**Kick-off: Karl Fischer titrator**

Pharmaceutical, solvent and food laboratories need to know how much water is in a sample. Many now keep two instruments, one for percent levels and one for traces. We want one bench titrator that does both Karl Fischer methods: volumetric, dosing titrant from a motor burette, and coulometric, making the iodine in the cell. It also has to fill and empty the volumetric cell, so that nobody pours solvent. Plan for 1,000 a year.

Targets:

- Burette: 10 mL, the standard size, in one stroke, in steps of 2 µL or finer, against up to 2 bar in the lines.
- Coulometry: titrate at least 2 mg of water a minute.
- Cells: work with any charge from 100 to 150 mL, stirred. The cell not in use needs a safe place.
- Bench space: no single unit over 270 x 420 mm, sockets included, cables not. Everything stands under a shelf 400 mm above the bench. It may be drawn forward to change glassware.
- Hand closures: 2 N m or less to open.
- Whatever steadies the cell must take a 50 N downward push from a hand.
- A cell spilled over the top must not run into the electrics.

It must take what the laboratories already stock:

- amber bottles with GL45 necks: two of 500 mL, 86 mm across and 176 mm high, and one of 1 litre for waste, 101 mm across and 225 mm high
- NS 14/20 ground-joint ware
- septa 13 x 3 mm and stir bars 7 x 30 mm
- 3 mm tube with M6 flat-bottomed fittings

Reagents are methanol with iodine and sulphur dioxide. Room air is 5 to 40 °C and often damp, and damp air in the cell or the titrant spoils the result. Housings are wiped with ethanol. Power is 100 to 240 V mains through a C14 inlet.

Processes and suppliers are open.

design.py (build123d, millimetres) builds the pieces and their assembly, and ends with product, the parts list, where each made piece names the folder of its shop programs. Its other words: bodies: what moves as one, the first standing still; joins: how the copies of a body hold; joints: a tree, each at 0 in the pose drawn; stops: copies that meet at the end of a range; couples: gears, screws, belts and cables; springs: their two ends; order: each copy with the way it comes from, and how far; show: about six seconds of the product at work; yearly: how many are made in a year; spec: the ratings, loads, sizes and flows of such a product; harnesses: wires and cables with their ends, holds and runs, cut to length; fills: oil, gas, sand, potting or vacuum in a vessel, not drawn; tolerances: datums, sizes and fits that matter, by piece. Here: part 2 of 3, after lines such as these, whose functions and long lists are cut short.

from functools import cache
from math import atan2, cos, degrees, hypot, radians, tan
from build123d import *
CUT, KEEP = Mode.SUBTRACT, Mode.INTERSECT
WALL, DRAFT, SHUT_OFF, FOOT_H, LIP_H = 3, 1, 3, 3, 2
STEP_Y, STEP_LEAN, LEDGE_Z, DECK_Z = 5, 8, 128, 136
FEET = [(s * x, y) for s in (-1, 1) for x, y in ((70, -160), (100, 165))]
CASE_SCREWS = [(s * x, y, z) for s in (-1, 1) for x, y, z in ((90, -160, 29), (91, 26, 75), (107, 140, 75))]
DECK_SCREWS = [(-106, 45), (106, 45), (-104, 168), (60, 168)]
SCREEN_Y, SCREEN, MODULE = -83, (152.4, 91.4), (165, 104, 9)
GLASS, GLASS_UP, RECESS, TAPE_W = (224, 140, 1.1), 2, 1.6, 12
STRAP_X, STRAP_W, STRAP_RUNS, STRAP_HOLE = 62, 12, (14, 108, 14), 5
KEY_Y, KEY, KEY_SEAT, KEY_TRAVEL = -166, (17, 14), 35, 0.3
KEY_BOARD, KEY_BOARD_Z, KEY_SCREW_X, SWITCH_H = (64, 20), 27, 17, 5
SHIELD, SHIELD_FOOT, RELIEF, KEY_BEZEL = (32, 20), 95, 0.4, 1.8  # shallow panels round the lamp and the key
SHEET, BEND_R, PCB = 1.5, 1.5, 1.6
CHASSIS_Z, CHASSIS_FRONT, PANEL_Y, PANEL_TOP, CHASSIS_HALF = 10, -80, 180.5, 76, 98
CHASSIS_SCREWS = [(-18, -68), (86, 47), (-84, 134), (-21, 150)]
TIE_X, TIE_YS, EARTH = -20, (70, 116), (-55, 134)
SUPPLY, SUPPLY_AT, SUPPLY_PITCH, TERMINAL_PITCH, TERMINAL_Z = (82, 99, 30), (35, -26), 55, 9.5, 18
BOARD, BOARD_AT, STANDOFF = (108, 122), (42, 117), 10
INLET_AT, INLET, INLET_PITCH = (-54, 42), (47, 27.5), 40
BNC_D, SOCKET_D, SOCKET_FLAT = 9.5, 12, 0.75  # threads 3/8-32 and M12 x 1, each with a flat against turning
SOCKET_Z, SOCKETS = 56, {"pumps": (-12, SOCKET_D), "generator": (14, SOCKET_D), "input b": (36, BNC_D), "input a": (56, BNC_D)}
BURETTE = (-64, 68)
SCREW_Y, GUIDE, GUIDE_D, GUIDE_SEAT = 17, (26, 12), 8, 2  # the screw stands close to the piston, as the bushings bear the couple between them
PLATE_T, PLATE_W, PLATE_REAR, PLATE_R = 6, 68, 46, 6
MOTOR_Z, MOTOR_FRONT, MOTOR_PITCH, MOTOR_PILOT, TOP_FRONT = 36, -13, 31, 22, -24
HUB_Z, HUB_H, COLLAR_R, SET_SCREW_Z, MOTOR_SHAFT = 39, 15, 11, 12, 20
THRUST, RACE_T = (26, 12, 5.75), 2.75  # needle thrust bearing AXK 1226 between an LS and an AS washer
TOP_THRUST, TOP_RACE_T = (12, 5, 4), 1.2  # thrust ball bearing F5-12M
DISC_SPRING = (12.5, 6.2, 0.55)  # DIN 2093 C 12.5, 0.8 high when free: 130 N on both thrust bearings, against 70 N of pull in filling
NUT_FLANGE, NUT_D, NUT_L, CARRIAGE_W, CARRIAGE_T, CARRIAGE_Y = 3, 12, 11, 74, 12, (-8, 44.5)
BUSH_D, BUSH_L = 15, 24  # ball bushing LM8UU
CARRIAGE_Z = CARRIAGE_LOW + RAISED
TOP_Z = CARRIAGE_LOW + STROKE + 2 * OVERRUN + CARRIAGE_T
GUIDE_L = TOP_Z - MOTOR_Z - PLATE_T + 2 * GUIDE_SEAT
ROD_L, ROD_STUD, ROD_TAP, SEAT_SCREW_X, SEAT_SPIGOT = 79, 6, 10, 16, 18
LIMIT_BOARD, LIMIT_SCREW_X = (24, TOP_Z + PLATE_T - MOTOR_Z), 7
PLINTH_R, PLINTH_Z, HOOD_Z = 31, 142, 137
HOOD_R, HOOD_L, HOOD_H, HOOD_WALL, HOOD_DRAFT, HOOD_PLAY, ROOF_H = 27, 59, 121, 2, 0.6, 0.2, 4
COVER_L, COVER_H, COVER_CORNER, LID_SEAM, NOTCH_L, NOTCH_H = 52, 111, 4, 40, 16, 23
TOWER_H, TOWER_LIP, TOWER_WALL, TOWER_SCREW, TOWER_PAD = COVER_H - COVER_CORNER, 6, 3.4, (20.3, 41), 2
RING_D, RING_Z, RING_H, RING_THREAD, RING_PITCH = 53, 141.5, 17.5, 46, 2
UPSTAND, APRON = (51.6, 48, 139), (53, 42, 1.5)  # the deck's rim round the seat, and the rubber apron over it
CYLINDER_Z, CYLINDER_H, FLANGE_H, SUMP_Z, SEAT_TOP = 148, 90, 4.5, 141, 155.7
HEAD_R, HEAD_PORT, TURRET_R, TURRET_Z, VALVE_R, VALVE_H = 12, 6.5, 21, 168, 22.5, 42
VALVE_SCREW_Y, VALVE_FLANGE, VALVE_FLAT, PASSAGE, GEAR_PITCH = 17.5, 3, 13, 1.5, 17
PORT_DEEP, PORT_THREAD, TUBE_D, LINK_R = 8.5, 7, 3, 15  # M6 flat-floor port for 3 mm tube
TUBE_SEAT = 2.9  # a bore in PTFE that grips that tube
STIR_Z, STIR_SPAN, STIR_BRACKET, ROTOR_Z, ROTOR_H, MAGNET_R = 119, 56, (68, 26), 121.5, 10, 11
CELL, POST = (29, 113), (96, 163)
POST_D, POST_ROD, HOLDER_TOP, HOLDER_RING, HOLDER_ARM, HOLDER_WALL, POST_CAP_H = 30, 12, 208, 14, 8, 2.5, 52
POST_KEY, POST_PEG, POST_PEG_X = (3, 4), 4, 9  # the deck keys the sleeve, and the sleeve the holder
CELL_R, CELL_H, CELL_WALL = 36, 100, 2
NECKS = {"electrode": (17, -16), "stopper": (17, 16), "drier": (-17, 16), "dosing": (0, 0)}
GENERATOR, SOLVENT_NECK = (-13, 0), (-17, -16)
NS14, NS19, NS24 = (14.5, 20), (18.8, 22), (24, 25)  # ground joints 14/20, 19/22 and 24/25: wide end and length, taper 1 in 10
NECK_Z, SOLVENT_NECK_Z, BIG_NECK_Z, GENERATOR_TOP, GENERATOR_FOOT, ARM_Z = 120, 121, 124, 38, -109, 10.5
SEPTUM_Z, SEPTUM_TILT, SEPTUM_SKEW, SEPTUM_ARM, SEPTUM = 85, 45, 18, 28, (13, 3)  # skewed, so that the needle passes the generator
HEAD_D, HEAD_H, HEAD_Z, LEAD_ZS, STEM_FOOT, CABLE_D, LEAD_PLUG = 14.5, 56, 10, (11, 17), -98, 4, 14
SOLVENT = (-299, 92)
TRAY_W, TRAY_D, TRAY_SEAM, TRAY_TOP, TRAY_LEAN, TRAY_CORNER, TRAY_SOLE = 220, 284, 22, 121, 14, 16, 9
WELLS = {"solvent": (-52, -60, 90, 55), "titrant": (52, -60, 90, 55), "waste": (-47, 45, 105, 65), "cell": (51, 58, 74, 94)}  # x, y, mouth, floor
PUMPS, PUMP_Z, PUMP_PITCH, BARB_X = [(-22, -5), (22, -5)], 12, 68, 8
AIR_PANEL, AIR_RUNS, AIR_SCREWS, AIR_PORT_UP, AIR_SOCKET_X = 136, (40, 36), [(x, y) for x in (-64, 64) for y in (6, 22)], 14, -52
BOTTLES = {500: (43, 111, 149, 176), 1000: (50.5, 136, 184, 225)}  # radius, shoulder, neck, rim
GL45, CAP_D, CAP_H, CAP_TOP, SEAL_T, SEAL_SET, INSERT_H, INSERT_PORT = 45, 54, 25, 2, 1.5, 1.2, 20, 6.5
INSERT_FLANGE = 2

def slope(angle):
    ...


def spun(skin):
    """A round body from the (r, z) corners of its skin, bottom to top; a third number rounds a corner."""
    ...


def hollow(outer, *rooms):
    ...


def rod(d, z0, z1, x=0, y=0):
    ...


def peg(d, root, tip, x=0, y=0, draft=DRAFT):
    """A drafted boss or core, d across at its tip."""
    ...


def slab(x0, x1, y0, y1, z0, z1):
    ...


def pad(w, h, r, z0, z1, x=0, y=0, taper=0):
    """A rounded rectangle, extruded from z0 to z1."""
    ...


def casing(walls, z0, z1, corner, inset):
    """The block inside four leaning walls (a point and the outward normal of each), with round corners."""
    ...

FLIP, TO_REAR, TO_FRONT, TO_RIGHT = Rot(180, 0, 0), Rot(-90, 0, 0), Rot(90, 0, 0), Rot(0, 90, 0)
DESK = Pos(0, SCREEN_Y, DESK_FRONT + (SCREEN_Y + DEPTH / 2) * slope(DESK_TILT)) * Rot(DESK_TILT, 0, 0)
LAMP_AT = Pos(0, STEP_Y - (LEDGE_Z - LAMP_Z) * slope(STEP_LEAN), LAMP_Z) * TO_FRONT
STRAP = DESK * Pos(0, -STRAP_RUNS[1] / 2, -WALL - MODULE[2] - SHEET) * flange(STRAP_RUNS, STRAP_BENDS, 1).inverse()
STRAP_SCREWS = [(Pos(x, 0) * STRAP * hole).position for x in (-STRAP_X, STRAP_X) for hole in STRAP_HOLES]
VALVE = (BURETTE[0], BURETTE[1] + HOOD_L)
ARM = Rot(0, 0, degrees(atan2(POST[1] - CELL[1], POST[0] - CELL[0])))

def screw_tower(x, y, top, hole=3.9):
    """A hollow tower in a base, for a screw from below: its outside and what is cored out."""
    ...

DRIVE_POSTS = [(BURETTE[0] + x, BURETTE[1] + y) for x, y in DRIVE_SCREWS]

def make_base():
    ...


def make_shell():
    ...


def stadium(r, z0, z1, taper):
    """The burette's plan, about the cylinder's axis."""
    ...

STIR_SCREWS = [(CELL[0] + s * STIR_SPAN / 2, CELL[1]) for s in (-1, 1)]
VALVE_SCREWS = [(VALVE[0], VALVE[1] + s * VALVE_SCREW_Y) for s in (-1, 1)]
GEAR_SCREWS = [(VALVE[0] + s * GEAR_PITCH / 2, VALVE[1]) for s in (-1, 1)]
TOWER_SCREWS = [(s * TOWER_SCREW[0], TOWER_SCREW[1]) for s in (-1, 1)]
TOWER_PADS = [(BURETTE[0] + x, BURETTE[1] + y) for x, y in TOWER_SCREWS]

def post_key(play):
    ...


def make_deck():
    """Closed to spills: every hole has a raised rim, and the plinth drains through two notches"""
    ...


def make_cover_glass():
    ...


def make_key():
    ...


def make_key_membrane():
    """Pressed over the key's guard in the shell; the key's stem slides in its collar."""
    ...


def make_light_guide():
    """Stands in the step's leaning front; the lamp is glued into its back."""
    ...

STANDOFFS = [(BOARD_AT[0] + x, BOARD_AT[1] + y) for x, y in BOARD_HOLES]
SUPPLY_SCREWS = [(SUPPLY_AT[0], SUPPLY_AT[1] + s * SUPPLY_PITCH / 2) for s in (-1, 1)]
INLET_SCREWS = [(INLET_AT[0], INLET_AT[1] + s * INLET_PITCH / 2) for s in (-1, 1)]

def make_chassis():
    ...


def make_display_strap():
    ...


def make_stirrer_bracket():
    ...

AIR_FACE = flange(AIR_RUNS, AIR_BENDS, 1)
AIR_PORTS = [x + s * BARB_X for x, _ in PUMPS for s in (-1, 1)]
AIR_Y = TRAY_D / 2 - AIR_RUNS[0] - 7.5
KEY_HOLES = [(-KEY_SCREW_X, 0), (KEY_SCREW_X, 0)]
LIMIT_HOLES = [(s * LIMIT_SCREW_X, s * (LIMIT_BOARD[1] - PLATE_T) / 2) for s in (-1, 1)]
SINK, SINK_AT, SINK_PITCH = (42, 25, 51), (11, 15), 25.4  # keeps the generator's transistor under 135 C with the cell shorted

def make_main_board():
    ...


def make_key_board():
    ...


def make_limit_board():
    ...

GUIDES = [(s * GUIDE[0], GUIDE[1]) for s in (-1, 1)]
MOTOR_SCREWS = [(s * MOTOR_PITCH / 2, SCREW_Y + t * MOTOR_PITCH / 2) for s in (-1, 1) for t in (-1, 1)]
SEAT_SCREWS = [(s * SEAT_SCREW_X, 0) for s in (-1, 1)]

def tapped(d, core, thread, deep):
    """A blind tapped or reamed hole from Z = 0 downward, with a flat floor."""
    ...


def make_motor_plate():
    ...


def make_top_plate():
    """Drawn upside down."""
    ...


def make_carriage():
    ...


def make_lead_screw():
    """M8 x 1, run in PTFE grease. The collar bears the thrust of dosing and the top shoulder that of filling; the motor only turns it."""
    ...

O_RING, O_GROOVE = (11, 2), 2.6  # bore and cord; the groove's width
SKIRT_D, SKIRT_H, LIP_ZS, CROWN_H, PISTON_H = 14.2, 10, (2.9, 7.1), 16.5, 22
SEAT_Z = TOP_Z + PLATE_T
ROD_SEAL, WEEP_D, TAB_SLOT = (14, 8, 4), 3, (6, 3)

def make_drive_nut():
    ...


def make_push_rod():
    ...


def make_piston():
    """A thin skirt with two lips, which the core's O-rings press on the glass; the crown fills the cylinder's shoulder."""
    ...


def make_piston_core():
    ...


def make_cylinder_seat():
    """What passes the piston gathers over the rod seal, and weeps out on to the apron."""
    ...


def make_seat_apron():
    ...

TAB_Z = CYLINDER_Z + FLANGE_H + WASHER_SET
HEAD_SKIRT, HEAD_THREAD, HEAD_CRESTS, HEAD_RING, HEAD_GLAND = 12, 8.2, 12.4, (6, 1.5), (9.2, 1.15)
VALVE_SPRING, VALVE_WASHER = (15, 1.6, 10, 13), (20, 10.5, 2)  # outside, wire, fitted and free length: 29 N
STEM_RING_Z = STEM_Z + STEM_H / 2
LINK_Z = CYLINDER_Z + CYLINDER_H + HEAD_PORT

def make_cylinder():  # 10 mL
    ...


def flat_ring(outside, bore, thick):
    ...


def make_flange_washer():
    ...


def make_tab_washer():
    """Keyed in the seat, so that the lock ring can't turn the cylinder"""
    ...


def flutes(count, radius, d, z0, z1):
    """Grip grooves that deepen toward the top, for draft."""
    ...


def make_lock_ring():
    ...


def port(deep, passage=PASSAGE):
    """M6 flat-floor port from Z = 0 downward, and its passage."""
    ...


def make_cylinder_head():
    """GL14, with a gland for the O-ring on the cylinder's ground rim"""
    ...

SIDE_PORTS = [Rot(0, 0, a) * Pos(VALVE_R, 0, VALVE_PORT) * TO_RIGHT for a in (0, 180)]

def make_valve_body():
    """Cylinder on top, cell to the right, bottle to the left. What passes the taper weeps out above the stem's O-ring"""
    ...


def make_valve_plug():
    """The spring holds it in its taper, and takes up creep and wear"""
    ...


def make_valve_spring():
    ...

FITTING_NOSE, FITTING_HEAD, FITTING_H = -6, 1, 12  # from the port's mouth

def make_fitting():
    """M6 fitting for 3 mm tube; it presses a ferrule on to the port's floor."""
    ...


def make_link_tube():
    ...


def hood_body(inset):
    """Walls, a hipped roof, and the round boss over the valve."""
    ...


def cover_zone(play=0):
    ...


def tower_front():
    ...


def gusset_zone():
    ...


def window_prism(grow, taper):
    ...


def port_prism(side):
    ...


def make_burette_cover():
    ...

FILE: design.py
def make_cover_lid():
    """Its front is glued into the cover; its rear slips over the tower's lip."""
    with BuildPart() as lip:
        add(stadium(HOOD_R - HOOD_WALL - 0.1 - COVER_H * slope(HOOD_DRAFT), COVER_H, COVER_H - 3, 1))
        add(slab(-30, 30, -30, LID_SEAM - 10, 0, HOOD_H), mode=KEEP)
    with BuildPart() as rebate:
        add(hood_body(HOOD_WALL))
        add(slab(-30, 30, LID_SEAM + 4, 100, 0, TOWER_H + TOWER_LIP + 0.5), mode=KEEP)
    with BuildPart() as seam:
        add(slab(-30, 30, LID_SEAM, LID_SEAM + 0.6, 0, HOOD_H + 5))
        add([hood_body(RELIEF), peg(46, HOOD_H + 6, 0, 0, HOOD_L, 0.1)], mode=CUT)
    with BuildPart() as lid:
        add(hood_body(0))
        add([cover_zone(), slab(-50, 50, -50, 100, -5, TOWER_H), seam.part], mode=CUT)
        add(lip.part)
        add([Pos(0, 0, 1.4) * hood_body(HOOD_WALL + 1.4), rebate.part], mode=CUT)
    return lid.part


def make_valve_tower():
    """Screwed to the deck, so the titrant lines stay on while the hood slides up its tongues."""
    with BuildPart() as rebate:
        add([cover_zone(HOOD_PLAY), slab(-50, 50, -50, 100, TOWER_H - HOOD_PLAY, HOOD_H)])
        add(hood_body(HOOD_WALL + HOOD_PLAY), mode=CUT)
    with BuildPart() as gussets:
        add(gusset_zone())
        add(pad(42.6, 120, 1, 0, HOOD_H, taper=-0.5), mode=CUT)
    with BuildPart() as tower:
        add(hood_body(0))
        add([hood_body(TOWER_WALL) - gussets.part, tower_front(), rebate.part, slab(-50, 50, -50, 100, TOWER_H + TOWER_LIP, 200), port_prism(-1), port_prism(1)], mode=CUT)
        add([peg(7.2, TOWER_PAD, TOWER_PAD + 12, x, y) for x, y in TOWER_SCREWS])
        add([rod(2.8, TOWER_PAD, TOWER_PAD + 9.5, x, y) for x, y in TOWER_SCREWS], mode=CUT)
    return tower.part


def make_window():
    with BuildPart() as rim:
        add(hood_body(HOOD_WALL))
        add(window_prism(2, 0.6), mode=KEEP)
    with BuildPart() as window:
        add(hood_body(0))
        add(window_prism(0.05, 0.6), mode=KEEP)
        add(rim.part)
        add(hood_body(HOOD_WALL + 1.5), mode=CUT)
    return window.part


# ---------------------------------------------------------------- stirrer and cell holder
ROTOR_HUB, ROTOR_SCREW = 5, Pos(0, 0, 2.5) * TO_REAR
ROTOR = [(ROTOR_HUB - 0.3, 0), (ROTOR_HUB, 0.3), (ROTOR_HUB, 5), (18, 5), (18, ROTOR_H)]
STIR_SHAFT, STIR_MAGNET = 3, (10, 3)
POST_H = HOLDER_TOP - HOLDER_WALL - DECK_Z
POST_FOOT, POST_TIP = LEDGE_Z - WALL - DECK_Z - 11, POST_H + 20
POST_SKIN = [(3.2, POST_FOOT), (4, POST_FOOT + 0.8), (4, -8), (3.1, -8), (3.1, -5.5), (4, -5.5), (4, 0), (POST_ROD / 2, 0), (POST_ROD / 2, POST_H - 4),
             (3.1, POST_H - 4), (3.1, POST_H - 1.5), (4, POST_H - 1.5), (4, POST_TIP - 0.8), (3.2, POST_TIP)]
REACH = hypot(POST[0] - CELL[0], POST[1] - CELL[1])
CAP_THREAD, TOMMY = 20, Pos(0, 0, 12) * TO_RIGHT


def make_stirrer_rotor():
    with BuildPart() as rotor:
        add(spun(ROTOR))
        add([rod(STIR_SHAFT, 0, ROTOR_H), ROTOR_SCREW * rod(3, 0, ROTOR_HUB + 1)], mode=CUT)
        add([rod(STIR_MAGNET[0] + 0.1, ROTOR_H - STIR_MAGNET[1], ROTOR_H, s * MAGNET_R) for s in (-1, 1)], mode=CUT)
    return rotor.part


def make_post_rod():
    """A pin through the cross hole holds it while its nut is tightened"""
    with BuildPart() as post:
        add(spun(POST_SKIN))
        add(TOMMY * rod(4, -POST_ROD, POST_ROD), mode=CUT)
    return post.part


def make_post_sleeve():
    r = POST_D / 2
    with BuildPart() as sleeve:
        add(hollow([(r + 0.3, 0), (r - 0.4, POST_H)], [(r - 2.2, 0), (r - 2.9, POST_H - 2.5), (4.2, POST_H - 2.5), (4.2, POST_H)]))
        add([post_key(0.1)] + [rod(POST_PEG + 0.2, POST_H - 3, POST_H, s * POST_PEG_X) for s in (-1, 1)], mode=CUT)
    return sleeve.part


def holder_plan(inset):
    with BuildSketch() as plan:
        Circle(CELL_R + 4.3 - inset)
        with Locations((REACH, 0)):
            Circle(POST_D / 2 + 2.4 - inset)
        Rectangle(REACH, 20 - 2 * inset, align=(Align.MIN, Align.CENTER))
        fillet(plan.vertices().filter_by(lambda v: 1 < abs(v.Y) < 11), 18 + inset)
    return plan.sketch


def make_cell_holder():
    """Its top is Z = 0; the arm is hollow underneath"""
    with BuildPart() as room:
        extrude(Pos(0, 0, -HOLDER_ARM) * holder_plan(HOLDER_WALL), HOLDER_ARM - HOLDER_WALL, taper=DRAFT)
        add(peg(2 * CELL_R + 8.8, 0, -HOLDER_ARM), mode=CUT)
    with BuildPart() as holder:
        extrude(Pos(0, 0, -HOLDER_ARM) * holder_plan(0), HOLDER_ARM, taper=DRAFT)
        add(peg(2 * CELL_R + 8.6 - 2 * (HOLDER_RING - HOLDER_ARM) * slope(DRAFT), -HOLDER_ARM, -HOLDER_RING))
        add([room.part, peg(2 * CELL_R + 1.4, -HOLDER_RING, 0), rod(8.4, -HOLDER_ARM, 0, REACH)], mode=CUT)
        add([peg(POST_PEG - 0.1, -1, -HOLDER_WALL - 4, REACH + s * POST_PEG_X) for s in (-1, 1)])
    return holder.part


def make_post_cap():
    r = POST_D / 2
    with BuildPart() as cap:
        add(hollow([(r + 0.2, 0), (r - 0.4, POST_CAP_H, r - 1), (0, POST_CAP_H)], [(r - 2.6, 0), (r - 3.2, POST_CAP_H - 2.8, r - 3.8), (0, POST_CAP_H - 2.8)]))
        add(peg(12, POST_CAP_H - 2.5, 0.5, draft=0.6))
        add([rod(8, 0, CAP_THREAD), peg(7, CAP_THREAD, POST_CAP_H - 3.2, draft=0.6)], mode=CUT)
        add(Pos(0, 1.3 - r, 6) * Rot(-0.6, 0, 0) * TO_FRONT * pad(13, 120, 5, 0, 5, 0, 60), mode=CUT)  # thumb flat
    return cap.part


# ---------------------------------------------------------------- glassware
def taper(joint, stock=0):
    """The ground face of a joint whose wide end is at Z = 0, from its narrow end up."""
    d, length = joint
    return [(d / 2 - length / 20 + stock, -length), (d / 2 + stock, 0)]


def neck(joint, low, stock=0):
    """A socket with a beaded lip, from Z = low to its mouth at Z = 0: outside and bore."""
    r, (narrow, mouth) = joint[0] / 2, taper(joint, -stock)
    return ([(narrow[0] + stock + 2, low), (r + 1.8, -3.5), (r + 3, -2.8, 0.6), (r + 3, 0, 0.8), (r + 1, 0)],
            [(narrow[0], low - 1), narrow, mouth, (mouth[0], 1)])


VESSEL = [(0, 0), (CELL_R, 0, 4), (CELL_R, CELL_H, 3.5), (0, CELL_H)]
VESSEL_ROOM = [(0, CELL_WALL), (CELL_R - CELL_WALL, CELL_WALL, 2), (CELL_R - CELL_WALL, CELL_H - CELL_WALL, 2), (0, CELL_H - CELL_WALL)]
SEPTUM_AT = Pos(CELL_R, 0, SEPTUM_Z) * Rot(0, 0, -SEPTUM_SKEW) * Rot(0, SEPTUM_TILT, 0)
SEPTUM_THREAD = (SEPTUM_ARM - 12, SEPTUM_ARM)  # GL14
SEPTUM_PORT = ([(6, -9), (6, SEPTUM_THREAD[0] - 1), (7, SEPTUM_THREAD[0]), (7, SEPTUM_ARM)], [(4, -10), (4, SEPTUM_ARM + 1)])
COULOMETRIC_NECKS = [(*GENERATOR, BIG_NECK_Z, NS24), (*NECKS["electrode"], NECK_Z, NS14), (*NECKS["stopper"], NECK_Z, NS14)]
VOLUMETRIC_NECKS = [(x, y, NECK_Z, NS14) for x, y in NECKS.values()] + [(*SOLVENT_NECK, SOLVENT_NECK_Z, NS19)]


def vessel_arms(necks, stock=0):
    return [(Pos(x, y, z), *neck(joint, CELL_H - CELL_WALL - z, stock)) for x, y, z, joint in necks] + [(SEPTUM_AT, *SEPTUM_PORT)]


def blown(outer, room, arms):
    with BuildPart() as glass:
        add([spun(outer)] + [at * spun(skin) for at, skin, _ in arms])
        add([spun(room)] + [at * spun(bore) for at, _, bore in arms], mode=CUT)
    return glass.part


def make_coulometric_vessel():
    return blown(VESSEL, VESSEL_ROOM, vessel_arms(COULOMETRIC_NECKS))


def make_volumetric_vessel():
    return blown(VESSEL, VESSEL_ROOM, vessel_arms(VOLUMETRIC_NECKS))


GENERATOR_ARM = [(Pos(0, 0, ARM_Z) * TO_REAR, [(4, 8), (4, 21)], [(2.5, 7), (2.5, 22)])]
GENERATOR_BORE, BREATHER, BREATHER_D = 8.7, Pos(0, 0, -33) * TO_REAR, 2.5


def generator_skins(stock=0):
    """NS 24 cone below, NS 14 socket on top; the anode's frit closes its foot."""
    socket = [(r, z + GENERATOR_TOP) for r, z in taper(NS14, -stock)]
    return ([(10.5, GENERATOR_FOOT), (10.5, -NS24[1] - 1), *taper(NS24, stock), (11.5, 1), (11.5, 16), (12.2, 17, 0.8), (12.2, 20, 0.8), (9.2, 20.5, 1),
             (9.6, GENERATOR_TOP - 3.5), (11, GENERATOR_TOP - 2.8, 0.6), (11, GENERATOR_TOP, 0.8), (8.5, GENERATOR_TOP)],
            [(GENERATOR_BORE, GENERATOR_FOOT - 1), (GENERATOR_BORE, -NS24[1]), (9.6, 0), (9.6, 15, 2), *socket, (socket[1][0], GENERATOR_TOP + 1)])


def make_generator_body():
    """The breather hole under its cone vents the anode's chamber through the drying tube"""
    with BuildPart() as body:
        add(blown(*generator_skins(), GENERATOR_ARM))
        add(BREATHER * rod(BREATHER_D, 0, 12), mode=CUT)
    return body.part


def stem_skins(stock=0):
    return ([(3.5, STEM_FOOT), (3.5, -24, 1), *taper(NS14, stock), (4, 3.5, 1), (4, HEAD_Z + 7)],
            [(2.2, STEM_FOOT - 1), (2.2, -23), (4.5, -19, 2), (5.4, -1, 2), (2.5, 2.5), (2.5, HEAD_Z + 8)])


def stopper_skins(stock=0):
    return ([(0, -NS14[1]), *taper(NS14, stock), (4.5, 2, 1), (4.5, 5.5, 1), (7.5, 7, 1), (7.5, 10, 1.2), (0, 10)],
            [(0, -18), (4.4, -18, 2), (5.3, -1.5, 2), (2.5, 1), (2.5, 8, 2), (0, 8)])


DRIER_R, DRIER_BORE, SMALL_DRIER_BORE = 9.5, 8, 4.9
DRIER_TOPS, DRIER_STEM = {"generator": 35, "cell": 91, "bottle": 90}, (7, 10)


def drier_skins(kind, stock=0):
    """Tubes for molecular sieve over a cotton plug in the narrow foot; drawn empty"""
    top, foot = DRIER_TOPS[kind], [(2, -NS14[1] - 1), (2, -18.5), (4.6, -17, 1), (5.4, -1)]
    if kind == "generator":
        return [*taper(NS14, stock), (6.2, 1.5), (6.2, top)], foot + [(SMALL_DRIER_BORE, 1), (SMALL_DRIER_BORE, top + 1)]
    if kind == "cell":
        return [*taper(NS14, stock), (DRIER_R, 6, 3), (DRIER_R, top)], foot + [(DRIER_BORE, 6.5, 2), (DRIER_BORE, top + 1)]
    r, deep = DRIER_STEM[0] / 2, DRIER_STEM[1]
    return [(r - 0.3 + stock, -deep), (r + 0.03 + stock, 1.2 - deep), (r + 0.03 + stock, 2), (r, 3), (r, 19, 2), (DRIER_R, 23, 3), (DRIER_R, top)], [(2, -deep - 1), (2, 20, 2), (DRIER_BORE, 24, 2), (DRIER_BORE, top + 1)]


def make_electrode_stem():
    return hollow(*stem_skins())


def make_stopper():
    return hollow(*stopper_skins())


def make_generator_drier():
    return hollow(*drier_skins("generator"))


def make_cell_drier():
    return hollow(*drier_skins("cell"))


def make_bottle_drier():
    return hollow(*drier_skins("bottle"))


def bottle_skins(size):
    """GL45 neck."""
    r, shoulder, throat, rim = BOTTLES[size]
    return ([(0, 0), (r, 0, 8), (r, shoulder, 14), (20, throat, 4), (20, rim - 25.5), (GL45 / 2, rim - 24), (GL45 / 2, rim - 1), (21, rim)],
            [(0, 4), (r - 3, 4, 5), (r - 3, shoulder - 1, 11), (16.5, throat - 1, 6), (15, rim - 20), (15, rim + 1)])


def make_bottle_500():
    return hollow(*bottle_skins(500))


def make_bottle_1000():
    return hollow(*bottle_skins(1000))


# ---------------------------------------------------------------- caps, heads and seals
def make_generator_head():
    return hollow([(HEAD_D / 2 + 0.2, 0), (HEAD_D / 2 - 0.4, HEAD_H, 2.5), (2, HEAD_H)],
                  [(4.15, 0), (3.5, HEAD_H - 3), (CABLE_D / 2, HEAD_H - 3), (CABLE_D / 2, HEAD_H)])


def make_electrode_head():
    with BuildPart() as head:
        add(make_generator_head())
        add([Pos(0, 0, z) * TO_REAR * rod(CABLE_D + 0.1, 0, 10) for z in LEAD_ZS], mode=CUT)  # holes for the two lead sockets
    return head.part


def make_electrode_tip():
    return hollow([(1.65, -3), (1.95, -2.4), (1.97, 0), (3.6, 0), (3.5, 5, 0.8), (0, 5)], [(0.9, -3), (0.8, 3), (0, 3)])


def make_drier_cap():
    """A soft, vented plug with a nipple for hose of 3 mm bore."""
    return hollow([(DRIER_BORE - 0.3, -6), (DRIER_BORE + 0.4, -4.5), (DRIER_BORE + 0.5, 0), (10, 0), (10, 2, 0.8), (2.3, 2.5), (2, 10, 0.5), (1, 10)],
                  [(6.5, -6), (6.4, 0), (1.1, 0.3), (1, 10)])


def make_generator_drier_cap():
    r = SMALL_DRIER_BORE
    return hollow([(r - 0.3, -6), (r + 0.3, -4.5), (r + 0.4, 0), (7.2, 0), (7.3, -6), (9, -6), (8.85, 2, 1), (0.5, 2)], [(3.3, -6), (3.2, 0), (0.75, 0), (0.75, 2)])


SEPTUM_SET, SEPTUM_CAP_ROOF, SEPTUM_CAP_H = 2.5, 14, 17


def make_septum_cap():
    """GL14, open-topped."""
    return hollow([(9.8, 0), (9.6, SEPTUM_CAP_H - 4), (9, SEPTUM_CAP_H - 3.5), (8.9, SEPTUM_CAP_H, 1.2), (4.5, SEPTUM_CAP_H)],
                  [(7, 0), (7, SEPTUM_CAP_ROOF), (3.2, SEPTUM_CAP_ROOF), (3.2, SEPTUM_CAP_H - 1), (4.2, SEPTUM_CAP_H)])


def make_septum():
    return spun([(SEPTUM[0] / 2, 0), (SEPTUM[0] / 2, SEPTUM[1])])


ADAPTER_H, TIP_SEAT, TIP_L = 5, 12, 96
ADAPTER = [*taper(NS14), (NS14[0] / 2, 1), (10, 1), (10, ADAPTER_H - 1), (9, ADAPTER_H)]
SOLVENT_ADAPTER_H, SOLVENT_PORT, SUCTION_L, DIP_L, TUBE_GRIP = 7, 5.2, 105, 180, 9
SOLVENT_ADAPTER = [*taper(NS19), (NS19[0] / 2, 1), (11, 1), (11, SOLVENT_ADAPTER_H - 0.5), (10.5, SOLVENT_ADAPTER_H)]


def make_dosing_adapter():
    with BuildPart() as adapter:
        add(spun(ADAPTER))
        add([Pos(0, 0, ADAPTER_H) * cut for cut in port(15)], mode=CUT)
        add(Pos(0, 0, -NS14[1]) * spun([(2, 0), (TUBE_SEAT / 2, 2 - TUBE_SEAT / 2), (TUBE_SEAT / 2, TIP_SEAT), (1.4, TIP_SEAT), (1.4, TIP_SEAT + 0.6)]), mode=CUT)
    return adapter.part


def make_dosing_tip():
    return flat_ring(TUBE_D, 1, TIP_L)


def make_solvent_adapter():
    """Solvent comes in by one port; waste leaves by the other, through the suction tube."""
    with BuildPart() as adapter:
        add(spun(SOLVENT_ADAPTER))
        add([Pos(s * SOLVENT_PORT, 0, SOLVENT_ADAPTER_H) * cut for s in (-1, 1) for cut in port(SOLVENT_ADAPTER_H + NS19[1], TUBE_SEAT)], mode=CUT)
    return adapter.part


def make_suction_tube():
    return flat_ring(TUBE_D, 2, SUCTION_L)


def make_dip_tube():
    return flat_ring(TUBE_D, 2, DIP_L)


def make_bottle_cap():
    """GL45, open-topped."""
    r, roof = CAP_D / 2, CAP_H - CAP_TOP
    with BuildPart() as cap:
        add(hollow([(r, 0), (r - 0.1, 5), (r - 0.7, 5.5), (r - 1, CAP_H, 1.2), (15, CAP_H)], [(GL45 / 2, 0), (GL45 / 2, roof), (15.7, roof), (15.7, CAP_H)]))
        add(flutes(36, r - 0.6, 1.6, 6, CAP_H), mode=CUT)
    return cap.part


INSERT = [(21, 0), (21, INSERT_FLANGE), (15.5, INSERT_FLANGE), (15.5, 6), (13.5, 7), (13.5, INSERT_H - 0.5), (13, INSERT_H)]
BOTTLE_SEAL = (44.5, 31, SEAL_T)


def cap_insert(second):
    with BuildPart() as insert:
        add(spun(INSERT))
        for s, mouth in ((1, tapped(6, 5, PORT_THREAD, PORT_DEEP)), (-1, second)):
            add([Pos(s * INSERT_PORT, 0, INSERT_H) * mouth, rod(TUBE_SEAT, 0, INSERT_H, s * INSERT_PORT)], mode=CUT)
    return insert.part


def make_cap_insert():
    return cap_insert(tapped(6, 5, PORT_THREAD, PORT_DEEP))


def make_drier_insert():
    return cap_insert(tapped(DRIER_STEM[0], DRIER_STEM[0] - 0.2, DRIER_STEM[1] - 0.6, DRIER_STEM[1]))


def make_bottle_seal():
    return flat_ring(*BOTTLE_SEAL)


# ---------------------------------------------------------------- solvent base
def tray_walls(side, end):
    return [((s * TRAY_W / 2, 0, TRAY_SEAM), (s, 0, slope(side))) for s in (-1, 1)] + [((0, s * TRAY_D / 2, TRAY_SEAM), (0, s, slope(end))) for s in (-1, 1)]


@cache
def tray_body(inset):
    with BuildPart() as body:
        add(casing(tray_walls(DRAFT, TRAY_LEAN), TRAY_SEAM - bool(inset), TRAY_TOP - inset, TRAY_CORNER, inset))
        chamfer(body.faces().sort_by(Axis.Z)[-1].edges(), 2.5 - 0.6 * inset)
        add([peg(d + 2 * inset - 2 * (TRAY_TOP - floor) * slope(DRAFT), TRAY_TOP + 1, floor - inset, x, y) for x, y, d, floor in WELLS.values()], mode=CUT)
    return body.part


@cache
def tray_base_body(inset):
    with BuildPart() as body:
        add(pad(TRAY_W - 2 * inset, TRAY_D - 2 * inset, TRAY_CORNER - inset, TRAY_SEAM, FOOT_H + inset, taper=DRAFT))
        chamfer(body.faces().sort_by(Axis.Z)[0].edges(), TRAY_SOLE - 0.6 * inset)
        if inset:
            extrude(body.faces().sort_by(Axis.Z)[-1], 5, taper=-DRAFT)
    return body.part


TRAY_SCREWS = [(x, y, floor - 13) for x, y, _, floor in WELLS.values()]
PUMP_SCREWS = [(x, y + s * PUMP_PITCH / 2) for x, y in PUMPS for s in (-1, 1)]
AIR_BOSSES = [(x, AIR_Y + y) for x, y in AIR_SCREWS]


def air_window():
    return pad(AIR_PANEL - 10, 32, 2.5, TRAY_SEAM - 1, TRAY_SEAM + 32, 0, TRAY_D / 2 - 2, taper=SHUT_OFF)


def make_solvent_shell():
    with BuildPart() as rebate:
        add(tray_body(WALL / 2 - 0.1))
        add(slab(-200, 200, -200, 200, 0, TRAY_SEAM + LIP_H + 0.3), mode=KEEP)
    with BuildPart() as shell:
        add(tray_body(0))
        add([tray_body(WALL), rebate.part, air_window()], mode=CUT)
        add([peg(8, z + 11, z, x, y) for x, y, z in TRAY_SCREWS])
        add([rod(2.8, z, z + 11.2, x, y) for x, y, z in TRAY_SCREWS], mode=CUT)
    return shell.part


def make_solvent_base():
    with BuildPart() as lip:
        add(tray_body(WALL / 2 + 0.1))
        add(slab(-200, 200, -200, 200, TRAY_SEAM, TRAY_SEAM + LIP_H), mode=KEEP)
    with BuildPart() as base:
        add([tray_base_body(0), lip.part])
        add(tray_base_body(WALL + 0.4), mode=CUT)
        for tower, cores in (screw_tower(*at) for at in TRAY_SCREWS):
            add(tower)
            add(cores, mode=CUT)
        for places, top in ((PUMP_SCREWS, PUMP_Z), (AIR_BOSSES, TRAY_SEAM)):
            add([peg(6.5, FOOT_H + 1, top, x, y) for x, y in places])
            add([peg(2.2, top, FOOT_H + 1, x, y, 0.5) for x, y in places], mode=CUT)
    return base.part


# ---------------------------------------------------------------- bought parts
def fused(*solids, less=()):
    with BuildPart() as unit:
        add(list(solids))
        if less:
            add(list(less), mode=CUT)
    return unit.part


def screw(d, length, head, high):
    return fused(rod(d, -length, 0), rod(head, 0, high))


def countersunk(d, length):
    return spun([(d / 2, -length), (d / 2, -0.62 * d), (1.12 * d, 0)])


def nut(d, flats, high):
    with BuildPart() as body:
        with BuildSketch():
            RegularPolygon(flats / 2, 6, major_radius=False)
            Circle(d / 2, mode=CUT)
        extrude(amount=high)
    return body.part


def make_display():
    w, h, t = MODULE
    return fused(slab(-w / 2, w / 2, -h / 2, h / 2, -WALL - t, -WALL), slab(-SCREEN[0] / 2, SCREEN[0] / 2, -SCREEN[1] / 2, SCREEN[1] / 2, -WALL, -GLASS[2]))


def make_glass_tape():
    w, h, t = GLASS[0] - 2, GLASS[1] - 2, RECESS - GLASS[2]
    return fused(pad(w, h, 4, 0, t), less=[pad(w - 2 * TAPE_W, h - 2 * TAPE_W, 0.5, 0, t)])


def o_ring(bore, cord):
    return fused(Solid.make_torus((bore + cord) / 2, cord / 2))


def make_heat_sink():
    w, d, h = SINK
    channels = [slab(-8.5, 8.5, y, y + d, 0, h) for y in (0.9, -0.9 - d)]
    fins = [slab(x, x + 6, y, y + 3, 0, h) for x in (-w / 2, w / 2 - 6) for y in (-10.5, -6, -1.5, 3, 7.5)]
    return fused(slab(-w / 2, w / 2, -d / 2, d / 2, 0, h), *[rod(2.4, -3.5, 0, s * SINK_PITCH / 2) for s in (-1, 1)], less=channels + fins)


def make_power_supply():
    w, d, h = SUPPLY
    return fused(slab(-w / 2, w / 2, -d / 2, d / 2, 0, h), less=[slab(-w / 2, w / 2, d / 2 - 12, d / 2, TERMINAL_Z, h)] + [rod(3, 0, 5, 0, s * SUPPLY_PITCH / 2) for s in (-1, 1)])


def make_mains_inlet():
    """C14 mouth and rocker; Z = 0 on the panel."""
    w, h = INLET
    return fused(slab(-w / 2, w / 2, -h / 2, h / 2, -22, 0), pad(w + 11, INLET_PITCH + 8, 8, 0, 3), slab(12, 22, -8, 8, 3, 6),
                 less=[pad(18, 24.5, 3, -14, 3, -12)] + [rod(3.4, 0, 3, 0, s * INLET_PITCH / 2) for s in (-1, 1)])


def panel_socket(d):
    return fused(rod(d, -12, 0), rod(d + 4, 0, 2), rod(d, 2, 12), less=[Pos(0, 0, 4) * flat_ring(d - 2, d - 5, 12), slab(d / 2 - SOCKET_FLAT, d, -d, d, -12, 0)])


def make_stepper():
    """NEMA 17 face."""
    return fused(pad(42, 42, 4, -28, 0), rod(MOTOR_PILOT, 0, 2), less=[rod(5.05, -20, 2)] + [rod(3, -5, 0, x, y - SCREW_Y) for x, y in MOTOR_SCREWS])


def make_stepper_shaft():
    return fused(rod(5, -20, MOTOR_SHAFT), less=[slab(2, 3, -3, 3, 5, MOTOR_SHAFT)])


def can_motor(length, shaft):
    return fused(rod(25, -length, 0), rod(7, 0, 2), less=[rod(shaft + 0.05, -15, 2)] + [rod(3, -5.5, 0, s * GEAR_PITCH / 2) for s in (-1, 1)])


def make_valve_motor_shaft():
    return fused(rod(5, -15, WALL + 5.5), less=[slab(-3, 3, y, y + 2, WALL - 0.5, 10) for y in (-3.5, 1.5)])


def make_air_pump():
    foot = pad(30, PUMP_PITCH + 10, 4, 0, 2.5)
    barbs = [Pos(s * BARB_X, 27, 28) * TO_REAR * rod(4, 0, 9) for s in (-1, 1)]
    return fused(foot, slab(-15, 15, 6, 27, 0, 36), Pos(0, 6, 15.5) * TO_FRONT * rod(27, 0, 34), *barbs, less=[rod(3.4, 0, 3, 0, s * PUMP_PITCH / 2) for s in (-1, 1)])


def make_air_nipple():
    return hollow([(2, -16), (2, -7), (3, -7), (3, 0), (5, 0), (5, 3), (2, 3), (2, 12)], [(1.25, -16), (1.25, 12)])


WIRE_XS = (-1.2, 1.2)


def make_twin_wires():
    """Two platinum wires, each with its tail bent over to a lead socket"""
    bends = [slab(min(x, -0.3), max(x, 0.3), -0.3, 0.4, HEAD_Z + z - 0.3, HEAD_Z + z + 0.3) for x, z in zip(WIRE_XS, LEAD_ZS)]
    return fused(*[rod(0.8, STEM_FOOT - 6, HEAD_Z + z + 0.4, x) for x, z in zip(WIRE_XS, LEAD_ZS)], *bends)


def make_wire_bead():
    return fused(rod(4.38, STEM_FOOT, STEM_FOOT + 5), less=[rod(0.8, STEM_FOOT, 0, x) for x in WIRE_XS])


def make_lead_socket():
    r, mouth = CABLE_D / 2 + 0.03, HEAD_D / 2
    return hollow([(0.5, 0.4), (0.5, 2), (r, 2), (r, mouth)], [(1, 2.5), (1, mouth)])


def make_lead_plug():
    """From the socket's mouth; its sprung pin is 2 across."""
    return spun([(0.7, -4.5), (1.01, -4), (1.01, 0), (2.6, 0), (2.6, LEAD_PLUG - 5), (CABLE_D / 2 + 0.2, LEAD_PLUG)])


def make_platinum_gauze():
    """Anode under the frit, cathode over it; their two sheathed tails are one rod"""
    z = GENERATOR_FOOT
    return fused(rod(20, z - 1, z), rod(16, z + 4, z + 4.5), rod(3, z, ARM_Z + 2))


def make_stir_bar():
    return TO_RIGHT * spun([(0, -15), (3.5, -15, 3.4), (3.5, 15, 3.4), (0, 15)])


# ---------------------------------------------------------------- places
DRIVE, HOOD, TRAY = Pos(*BURETTE), Pos(*BURETTE, HOOD_Z), Pos(*SOLVENT)
CARRIAGE, SPINDLE = DRIVE * Pos(0, 0, CARRIAGE_Z), DRIVE * Pos(0, SCREW_Y)
FLOOR_Z, BOARD_Z = CHASSIS_Z + SHEET, CHASSIS_Z + STANDOFF
LIMIT = DRIVE * Pos(0, PLATE_REAR, MOTOR_Z + LIMIT_BOARD[1] / 2) * Rot(0, 0, 180) * TO_FRONT
AIR = TRAY * Pos(0, AIR_Y, TRAY_SEAM)
AIR_OUT = {x: AIR * AIR_FACE * Pos(x, AIR_PORT_UP) * FLIP for x in (*AIR_PORTS, AIR_SOCKET_X)}
REAR = {name: Pos(x, PANEL_Y, SOCKET_Z) * TO_REAR for name, (x, _) in SOCKETS.items()}
INLET_PLACE = Pos(INLET_AT[0], PANEL_Y, INLET_AT[1]) * TO_REAR
STANDS = {name: TRAY * Pos(x, y, floor) for name, (x, y, _, floor) in WELLS.items()}
CELLS = [Pos(*CELL, DECK_Z), STANDS["cell"]]
RIMS = [STANDS[name] * Pos(0, 0, BOTTLES[size][3]) * Rot(0, 0, 20) for name, size in (("solvent", 500), ("waste", 1000), ("titrant", 500))]
PORTS = [rim * Pos(s * INSERT_PORT, 0, SEAL_SET + INSERT_H) for rim in RIMS for s in (1, -1)]
CAP_Z = SEAL_SET + INSERT_FLANGE + CAP_TOP - CAP_H
GENERATOR_AT = CELLS[0] * Pos(*GENERATOR, BIG_NECK_Z)
GENERATOR_ARM_AT = GENERATOR_AT * GENERATOR_ARM[0][0]
GENERATOR_HEAD = GENERATOR_ARM_AT * Pos(0, 0, 14)
ELECTRODES = [cell * Pos(*NECKS["electrode"], NECK_Z) * Rot(0, 0, 28) for cell in CELLS]
LEAD_SOCKETS = [at * Pos(0, 0, HEAD_Z + z) * TO_REAR for at in ELECTRODES for z in LEAD_ZS[::-1]]
LEAD_PLUGS = [at * Pos(0, 0, HEAD_D / 2) for at in LEAD_SOCKETS[:2]]
STOPPERS = [cell * Pos(*NECKS["stopper"], NECK_Z) for cell in CELLS]
DOSING, CELL_DRIER = (CELLS[1] * Pos(*NECKS[name], NECK_Z) for name in ("dosing", "drier"))
SEPTA = [cell * SEPTUM_AT * Pos(0, 0, SEPTUM_ARM) for cell in CELLS]
VALVE_AT, PISTON_AT = Pos(*VALVE, TURRET_Z), CARRIAGE * Pos(0, 0, CARRIAGE_T + ROD_L)
SOLVENT_AT, TIP_AT = CELLS[1] * Pos(*SOLVENT_NECK, SOLVENT_NECK_Z) * Rot(0, 0, 125), DOSING * Pos(0, 0, TIP_SEAT - NS14[1] - TIP_L)
SOLVENT_PORTS = [SOLVENT_AT * Pos(s * SOLVENT_PORT, 0, SOLVENT_ADAPTER_H) for s in (1, -1)]
FITTINGS = [DRIVE * Pos(0, HEAD_R, LINK_Z) * TO_REAR, VALVE_AT * Pos(0, 0, VALVE_H), DOSING * Pos(0, 0, ADAPTER_H), PORTS[0], *PORTS[2:5], VALVE_AT * SIDE_PORTS[1], *SOLVENT_PORTS]
EARTH_STACK = (0, 0.5, 3.7, 4.5, 5)  # toothed washer, nut, lug, toothed washer, nut

if __name__ == "__main__":
    stub, small, large = screw(3, 8, 5.7, 2.5), screw(2.9, 9.5, 5.5, 2.4), screw(3.5, 13, 6.6, 2.9)
    short, m3, m4, m4_long = screw(3, 6, 5.6, 2.4), screw(3, 10, 5.6, 2.4), screw(4, 8, 7, 4), screw(4, 20, 7, 4)
    button, ring = screw(4, 10, 7.6, 2.2), o_ring(*O_RING)
    strap, head, tip, stem, wires = make_display_strap(), make_electrode_head(), make_electrode_tip(), make_electrode_stem(), make_twin_wires()
    fitting, cap, seal, insert, bottle = make_fitting(), make_bottle_cap(), make_bottle_seal(), make_cap_insert(), make_bottle_500()
    stopper, septum, septum_cap, drier_cap, bar = make_stopper(), make_septum(), make_septum_cap(), make_drier_cap(), make_stir_bar()
    guide = fused(rod(GUIDE_D, 0, GUIDE_L), less=[rod(4, 0, 10), rod(4, GUIDE_L - 10, GUIDE_L)])
    ferrule = flat_ring(4.7, TUBE_D - 0.04, PORT_DEEP + FITTING_NOSE)
    foot, pump, nipple = spun([(5, -FOOT_H), (6, 0)]), make_air_pump(), make_air_nipple()
    assembly = Compound(children=[
        Location() * make_base(),  # Base-1
        Location() * make_shell(),  # Shell-1
        Location() * make_deck(),  # Deck-1
        *[Pos(x, y, FOOT_H) * foot for x, y in FEET],  # Foot
        DESK * Pos(0, GLASS_UP, -RECESS) * make_glass_tape(),  # Glass tape-1
        DESK * Pos(0, GLASS_UP, -GLASS[2]) * make_cover_glass(),  # Cover glass-1
        DESK * make_display(),  # Display-1
        *[Pos(x, 0) * STRAP * strap for x in (-STRAP_X, STRAP_X)],  # Display strap
        *[Pos(at) * FLIP * stub for at in STRAP_SCREWS],  # Strap screw
        Pos(0, KEY_Y, KEY_SEAT) * make_key(),  # Power key-1
        Pos(0, KEY_Y, KEY_SEAT) * make_key_membrane(),  # Key membrane-1
        Pos(0, KEY_Y, KEY_BOARD_Z - PCB) * make_key_board(),  # Key board-1
        Pos(0, KEY_Y, KEY_BOARD_Z) * fused(slab(-3, 3, -3, 3, 0, 3.5), less=[rod(3.6, 2, 4), rod(5, 2 - KEY_TRAVEL, 3)]),  # Key switch-1
        Pos(0, KEY_Y, KEY_BOARD_Z) * fused(rod(3.5, 2, SWITCH_H), rod(4.8, 2, 3)),  # Key switch stem-1
        *[Pos(x, KEY_Y, KEY_BOARD_Z - PCB) * FLIP * small for x, _ in KEY_HOLES],  # Key board screw
        LAMP_AT * make_light_guide(),  # Light guide-1
        LAMP_AT * Pos(0, 0, -11) * fused(spun([(1.9, 0), (1.9, 1), (1.5, 1), (1.5, 5.2, 1.4), (0, 5.2)]), slab(-1.5, 1.5, -0.25, 0.25, -4, 0)),  # Status lamp-1

        *[Pos(x, y, z - 2.5) * FLIP * large for x, y, z in CASE_SCREWS],  # Case screw
        *[Pos(x, y, LEDGE_Z - WALL) * FLIP * small for x, y in DECK_SCREWS],  # Deck screw
        Location() * make_chassis(),  # Chassis-1
        *[Pos(x, y, FLOOR_Z) * stub for x, y in CHASSIS_SCREWS],  # Chassis screw
        *[Pos(x, y, CHASSIS_Z) * flat_ring(4.2, 3, STANDOFF) for x, y in STANDOFFS],  # Standoff
        Pos(*EARTH, CHASSIS_Z) * fused(rod(4, 0, 12)),  # Earth stud-1
        *[Pos(*EARTH, FLOOR_Z + z) * flat_ring(8, 4.3, 0.5) for z in EARTH_STACK[::3]],  # Earth washer
        *[Pos(*EARTH, FLOOR_Z + z) * nut(4, 7, 3.2) for z in EARTH_STACK[1::3]],  # Earth nut
        Pos(*BOARD_AT, BOARD_Z) * make_main_board(),  # Main board-1
        Pos(*BOARD_AT, BOARD_Z + PCB) * Pos(*SINK_AT) * make_heat_sink(),  # Heat sink-1
        *[Pos(x, y, BOARD_Z + PCB) * short for x, y in STANDOFFS],  # Board screw
        Pos(*SUPPLY_AT, FLOOR_Z) * make_power_supply(),  # Power supply-1
        *[Pos(x, y, CHASSIS_Z) * FLIP * short for x, y in SUPPLY_SCREWS],  # Supply screw
        INLET_PLACE * make_mains_inlet(),  # Mains inlet-1
        *[Pos(x, PANEL_Y - SHEET, z) * TO_FRONT * hollow([(2.1, -0.9), (2.1, 0), (3.15, 0), (3.15, 1.5)], [(1.5, -1), (1.5, 2)]) for x, z in INLET_SCREWS],  # Clinch nut
        *[Pos(x, PANEL_Y + 3, z) * TO_REAR * m3 for x, z in INLET_SCREWS],  # Inlet screw
        *[REAR[name] * panel_socket(BNC_D) for name in ("input a", "input b")],  # Input socket
        REAR["generator"] * panel_socket(SOCKET_D),  # Generator socket-1
        *[REAR[name] * Pos(0, 0, -SHEET) * FLIP * nut(BNC_D, 12.7, 2.4) for name in ("input a", "input b")],  # Input nut
        *[at * panel_socket(SOCKET_D) for at in (REAR["pumps"], AIR_OUT[AIR_SOCKET_X])],  # Pump socket
        *[at * Pos(0, 0, -SHEET) * FLIP * nut(SOCKET_D, 18, 6) for at in (REAR["pumps"], REAR["generator"], AIR_OUT[AIR_SOCKET_X])],  # Socket nut
        DRIVE * Pos(0, 0, MOTOR_Z) * make_motor_plate(),  # Motor plate-1
        DRIVE * Pos(0, 0, SEAT_Z) * Rot(0, 180, 0) * make_top_plate(),  # Top plate-1
        *[Pos(x, y, MOTOR_Z - 2.5) * FLIP * m4 for x, y in DRIVE_POSTS],  # Drive screw
        SPINDLE * Pos(0, 0, MOTOR_Z) * make_stepper(),  # Stepper-1
        SPINDLE * Pos(0, 0, MOTOR_Z) * make_stepper_shaft(),  # Stepper shaft-1
        *[DRIVE * Pos(x, y, MOTOR_Z + PLATE_T) * m3 for x, y in MOTOR_SCREWS],  # Stepper screw
        SPINDLE * Pos(0, 0, HUB_Z) * make_lead_screw(),  # Lead screw-1
        SPINDLE * Pos(0, 0, MOTOR_Z + PLATE_T) * flat_ring(THRUST[0], THRUST[1] + 0.1, RACE_T),  # Thrust race-1
        SPINDLE * Pos(0, 0, MOTOR_Z + PLATE_T + RACE_T) * flat_ring(*THRUST[:2], THRUST[2] - RACE_T),  # Thrust bearing-1
        SPINDLE * Pos(0, 0, TOP_Z) * flat_ring(*TOP_THRUST[:2], TOP_THRUST[2] - TOP_RACE_T),  # Top bearing-1
        SPINDLE * Pos(0, 0, TOP_Z + TOP_THRUST[2] - TOP_RACE_T) * flat_ring(TOP_THRUST[0], TOP_THRUST[1] + 0.2, TOP_RACE_T),  # Top race-1
        SPINDLE * Pos(0, 0, TOP_Z + TOP_THRUST[2]) * flat_ring(*DISC_SPRING),  # Disc spring-1
        SPINDLE * Pos(10, 0, HUB_Z + SET_SCREW_Z) * TO_RIGHT * fused(rod(3, -8, 0)),  # Set screw-1
        *[DRIVE * Pos(x, y, MOTOR_Z + PLATE_T - GUIDE_SEAT) * guide for x, y in GUIDES],  # Guide rod
        *[DRIVE * Pos(x, y, z) * way * button for z, way in ((MOTOR_Z, FLIP), (SEAT_Z, Rot())) for x, y in GUIDES],  # Guide screw
        CARRIAGE * make_carriage(),  # Carriage-1
        *[CARRIAGE * Pos(x, y, CARRIAGE_T - BUSH_L) * flat_ring(BUSH_D - 0.03, GUIDE_D + 0.04, BUSH_L) for x, y in GUIDES],  # Guide bush
        CARRIAGE * Pos(0, SCREW_Y) * make_drive_nut(),  # Drive nut-1
        CARRIAGE * Pos(0, CARRIAGE_Y[1] - 3, CARRIAGE_T / 2) * TO_REAR * fused(rod(5, 0, 3)),  # Limit magnet-1
        CARRIAGE * Pos(0, 0, CARRIAGE_T) * make_push_rod(),  # Push rod-1
        CARRIAGE * FLIP * m4_long,  # Rod screw-1
        PISTON_AT * make_piston_core(),  # Piston core-1
        *[PISTON_AT * Pos(0, 0, z) * ring for z in LIP_ZS],  # Piston ring
        PISTON_AT * make_piston(),  # Piston-1
        LIMIT * make_limit_board(),  # Limit board-1
        *[LIMIT * Pos(x, y, PCB) * short for x, y in LIMIT_HOLES],  # Limit screw
        DRIVE * Pos(0, 0, SEAT_Z) * make_cylinder_seat(),  # Cylinder seat-1
        *[DRIVE * Pos(x, y, TOP_Z) * FLIP * countersunk(4, 16) for x, y in SEAT_SCREWS],  # Seat screw
        DRIVE * Pos(0, 0, SUMP_Z - ROD_SEAL[2]) * flat_ring(ROD_SEAL[0] + 0.1, ROD_SEAL[1] - 0.3, ROD_SEAL[2]),  # Rod seal-1
        DRIVE * Pos(0, 0, UPSTAND[2]) * make_seat_apron(),  # Seat apron-1
        DRIVE * Pos(0, 0, CYLINDER_Z) * make_cylinder(),  # Cylinder-1
        DRIVE * Pos(0, 0, CYLINDER_Z + FLANGE_H) * make_flange_washer(),  # Flange washer-1
        DRIVE * Pos(0, 0, TAB_Z) * make_tab_washer(),  # Tab washer-1
        DRIVE * Pos(0, 0, RING_Z) * make_lock_ring(),  # Lock ring-1
        DRIVE * Pos(0, 0, CYLINDER_Z + CYLINDER_H + HEAD_GLAND[1] / 2) * o_ring(*HEAD_RING),  # Head ring-1
        DRIVE * Pos(0, 0, CYLINDER_Z + CYLINDER_H) * make_cylinder_head(),  # Cylinder head-1
        DRIVE * Pos(0, HEAD_R - PORT_DEEP, LINK_Z) * make_link_tube(),  # Link tube-1
        VALVE_AT * make_valve_body(),  # Valve body-1
        VALVE_AT * make_valve_plug(),  # Valve plug-1
        VALVE_AT * Pos(0, 0, STEM_RING_Z) * ring,  # Stem ring-1
        VALVE_AT * make_valve_spring(),  # Valve spring-1
        VALVE_AT * Pos(0, 0, VALVE_SPRING[2]) * flat_ring(*VALVE_WASHER),  # Valve washer-1
        *[Pos(x, y, TURRET_Z + VALVE_FLANGE) * small for x, y in VALVE_SCREWS],  # Valve screw
        Pos(*VALVE, TURRET_Z - WALL) * can_motor(32, 5),  # Valve motor-1
        Pos(*VALVE, TURRET_Z - WALL) * make_valve_motor_shaft(),  # Valve motor shaft-1
        *[Pos(x, y, TURRET_Z - 0.1) * countersunk(3, 8) for x, y in GEAR_SCREWS],  # Valve motor screw
        *[at * Pos(0, 0, -PORT_DEEP) * ferrule for at in FITTINGS],  # Ferrule
        *[at * fitting for at in FITTINGS],  # Fitting
        HOOD * make_burette_cover(),  # Burette cover-1
        HOOD * make_cover_lid(),  # Cover lid-1
        HOOD * make_valve_tower(),  # Valve tower-1
        *[Pos(x, y, HOOD_Z - WALL) * FLIP * large for x, y in TOWER_PADS],  # Tower screw
        HOOD * make_window(),  # Window-1
        Pos(*CELL, STIR_Z - SHEET) * make_stirrer_bracket(),  # Stirrer bracket-1
        *[Pos(x, y, STIR_Z - SHEET) * FLIP * small for x, y in STIR_SCREWS],  # Bracket screw
        Pos(*CELL, STIR_Z - SHEET) * can_motor(30, STIR_SHAFT),  # Stirrer motor-1
        Pos(*CELL, STIR_Z - SHEET) * fused(rod(STIR_SHAFT - 0.01, -15, 13), less=[slab(-2, 2, 1, 2, 4, 13)]),  # Stirrer shaft-1
        *[Pos(CELL[0] + s * GEAR_PITCH / 2, CELL[1], STIR_Z) * short for s in (-1, 1)],  # Stirrer screw
        Pos(*CELL, ROTOR_Z) * make_stirrer_rotor(),  # Stirrer rotor-1
        Pos(*CELL, ROTOR_Z) * ROTOR_SCREW * Pos(0, 0, ROTOR_HUB) * fused(rod(3, -4, 0)),  # Rotor screw-1
        *[Pos(CELL[0] + s * MAGNET_R, CELL[1], ROTOR_Z + ROTOR_H - STIR_MAGNET[1]) * fused(rod(STIR_MAGNET[0], 0, STIR_MAGNET[1])) for s in (-1, 1)],  # Stirrer magnet
        Pos(*POST, DECK_Z) * make_post_rod(),  # Post rod-1
        Pos(*POST, LEDGE_Z - WALL - 1.6) * flat_ring(16, 8.4, 1.6),  # Post washer-1
        Pos(*POST, LEDGE_Z - WALL - 1.6) * FLIP * nut(8, 13, 6.8),  # Post nut-1
        Pos(*POST, DECK_Z) * ARM * make_post_sleeve(),  # Post sleeve-1
        Pos(*CELL, HOLDER_TOP) * ARM * make_cell_holder(),  # Cell holder-1
        Pos(*POST, HOLDER_TOP) * make_post_cap(),  # Post cap-1
        CELLS[0] * make_coulometric_vessel(),  # Coulometric vessel-1
        CELLS[1] * make_volumetric_vessel(),  # Volumetric vessel-1
        *[cell * Pos(0, 0, CELL_WALL + 3.5) * fused(bar) for cell in CELLS],  # Stir bar
        GENERATOR_AT * make_generator_body(),  # Generator body-1
        GENERATOR_AT * make_platinum_gauze(),  # Platinum gauze-1
        GENERATOR_AT * Pos(0, 0, GENERATOR_FOOT) * flat_ring(2 * GENERATOR_BORE - 0.02, 3, 4),  # Frit-1
        GENERATOR_ARM_AT * fused(rod(2, 1.5, 25)),  # Lead-through-1
        GENERATOR_ARM_AT * Pos(0, 0, 11) * flat_ring(4.98, 2, 10),  # Lead bead-1
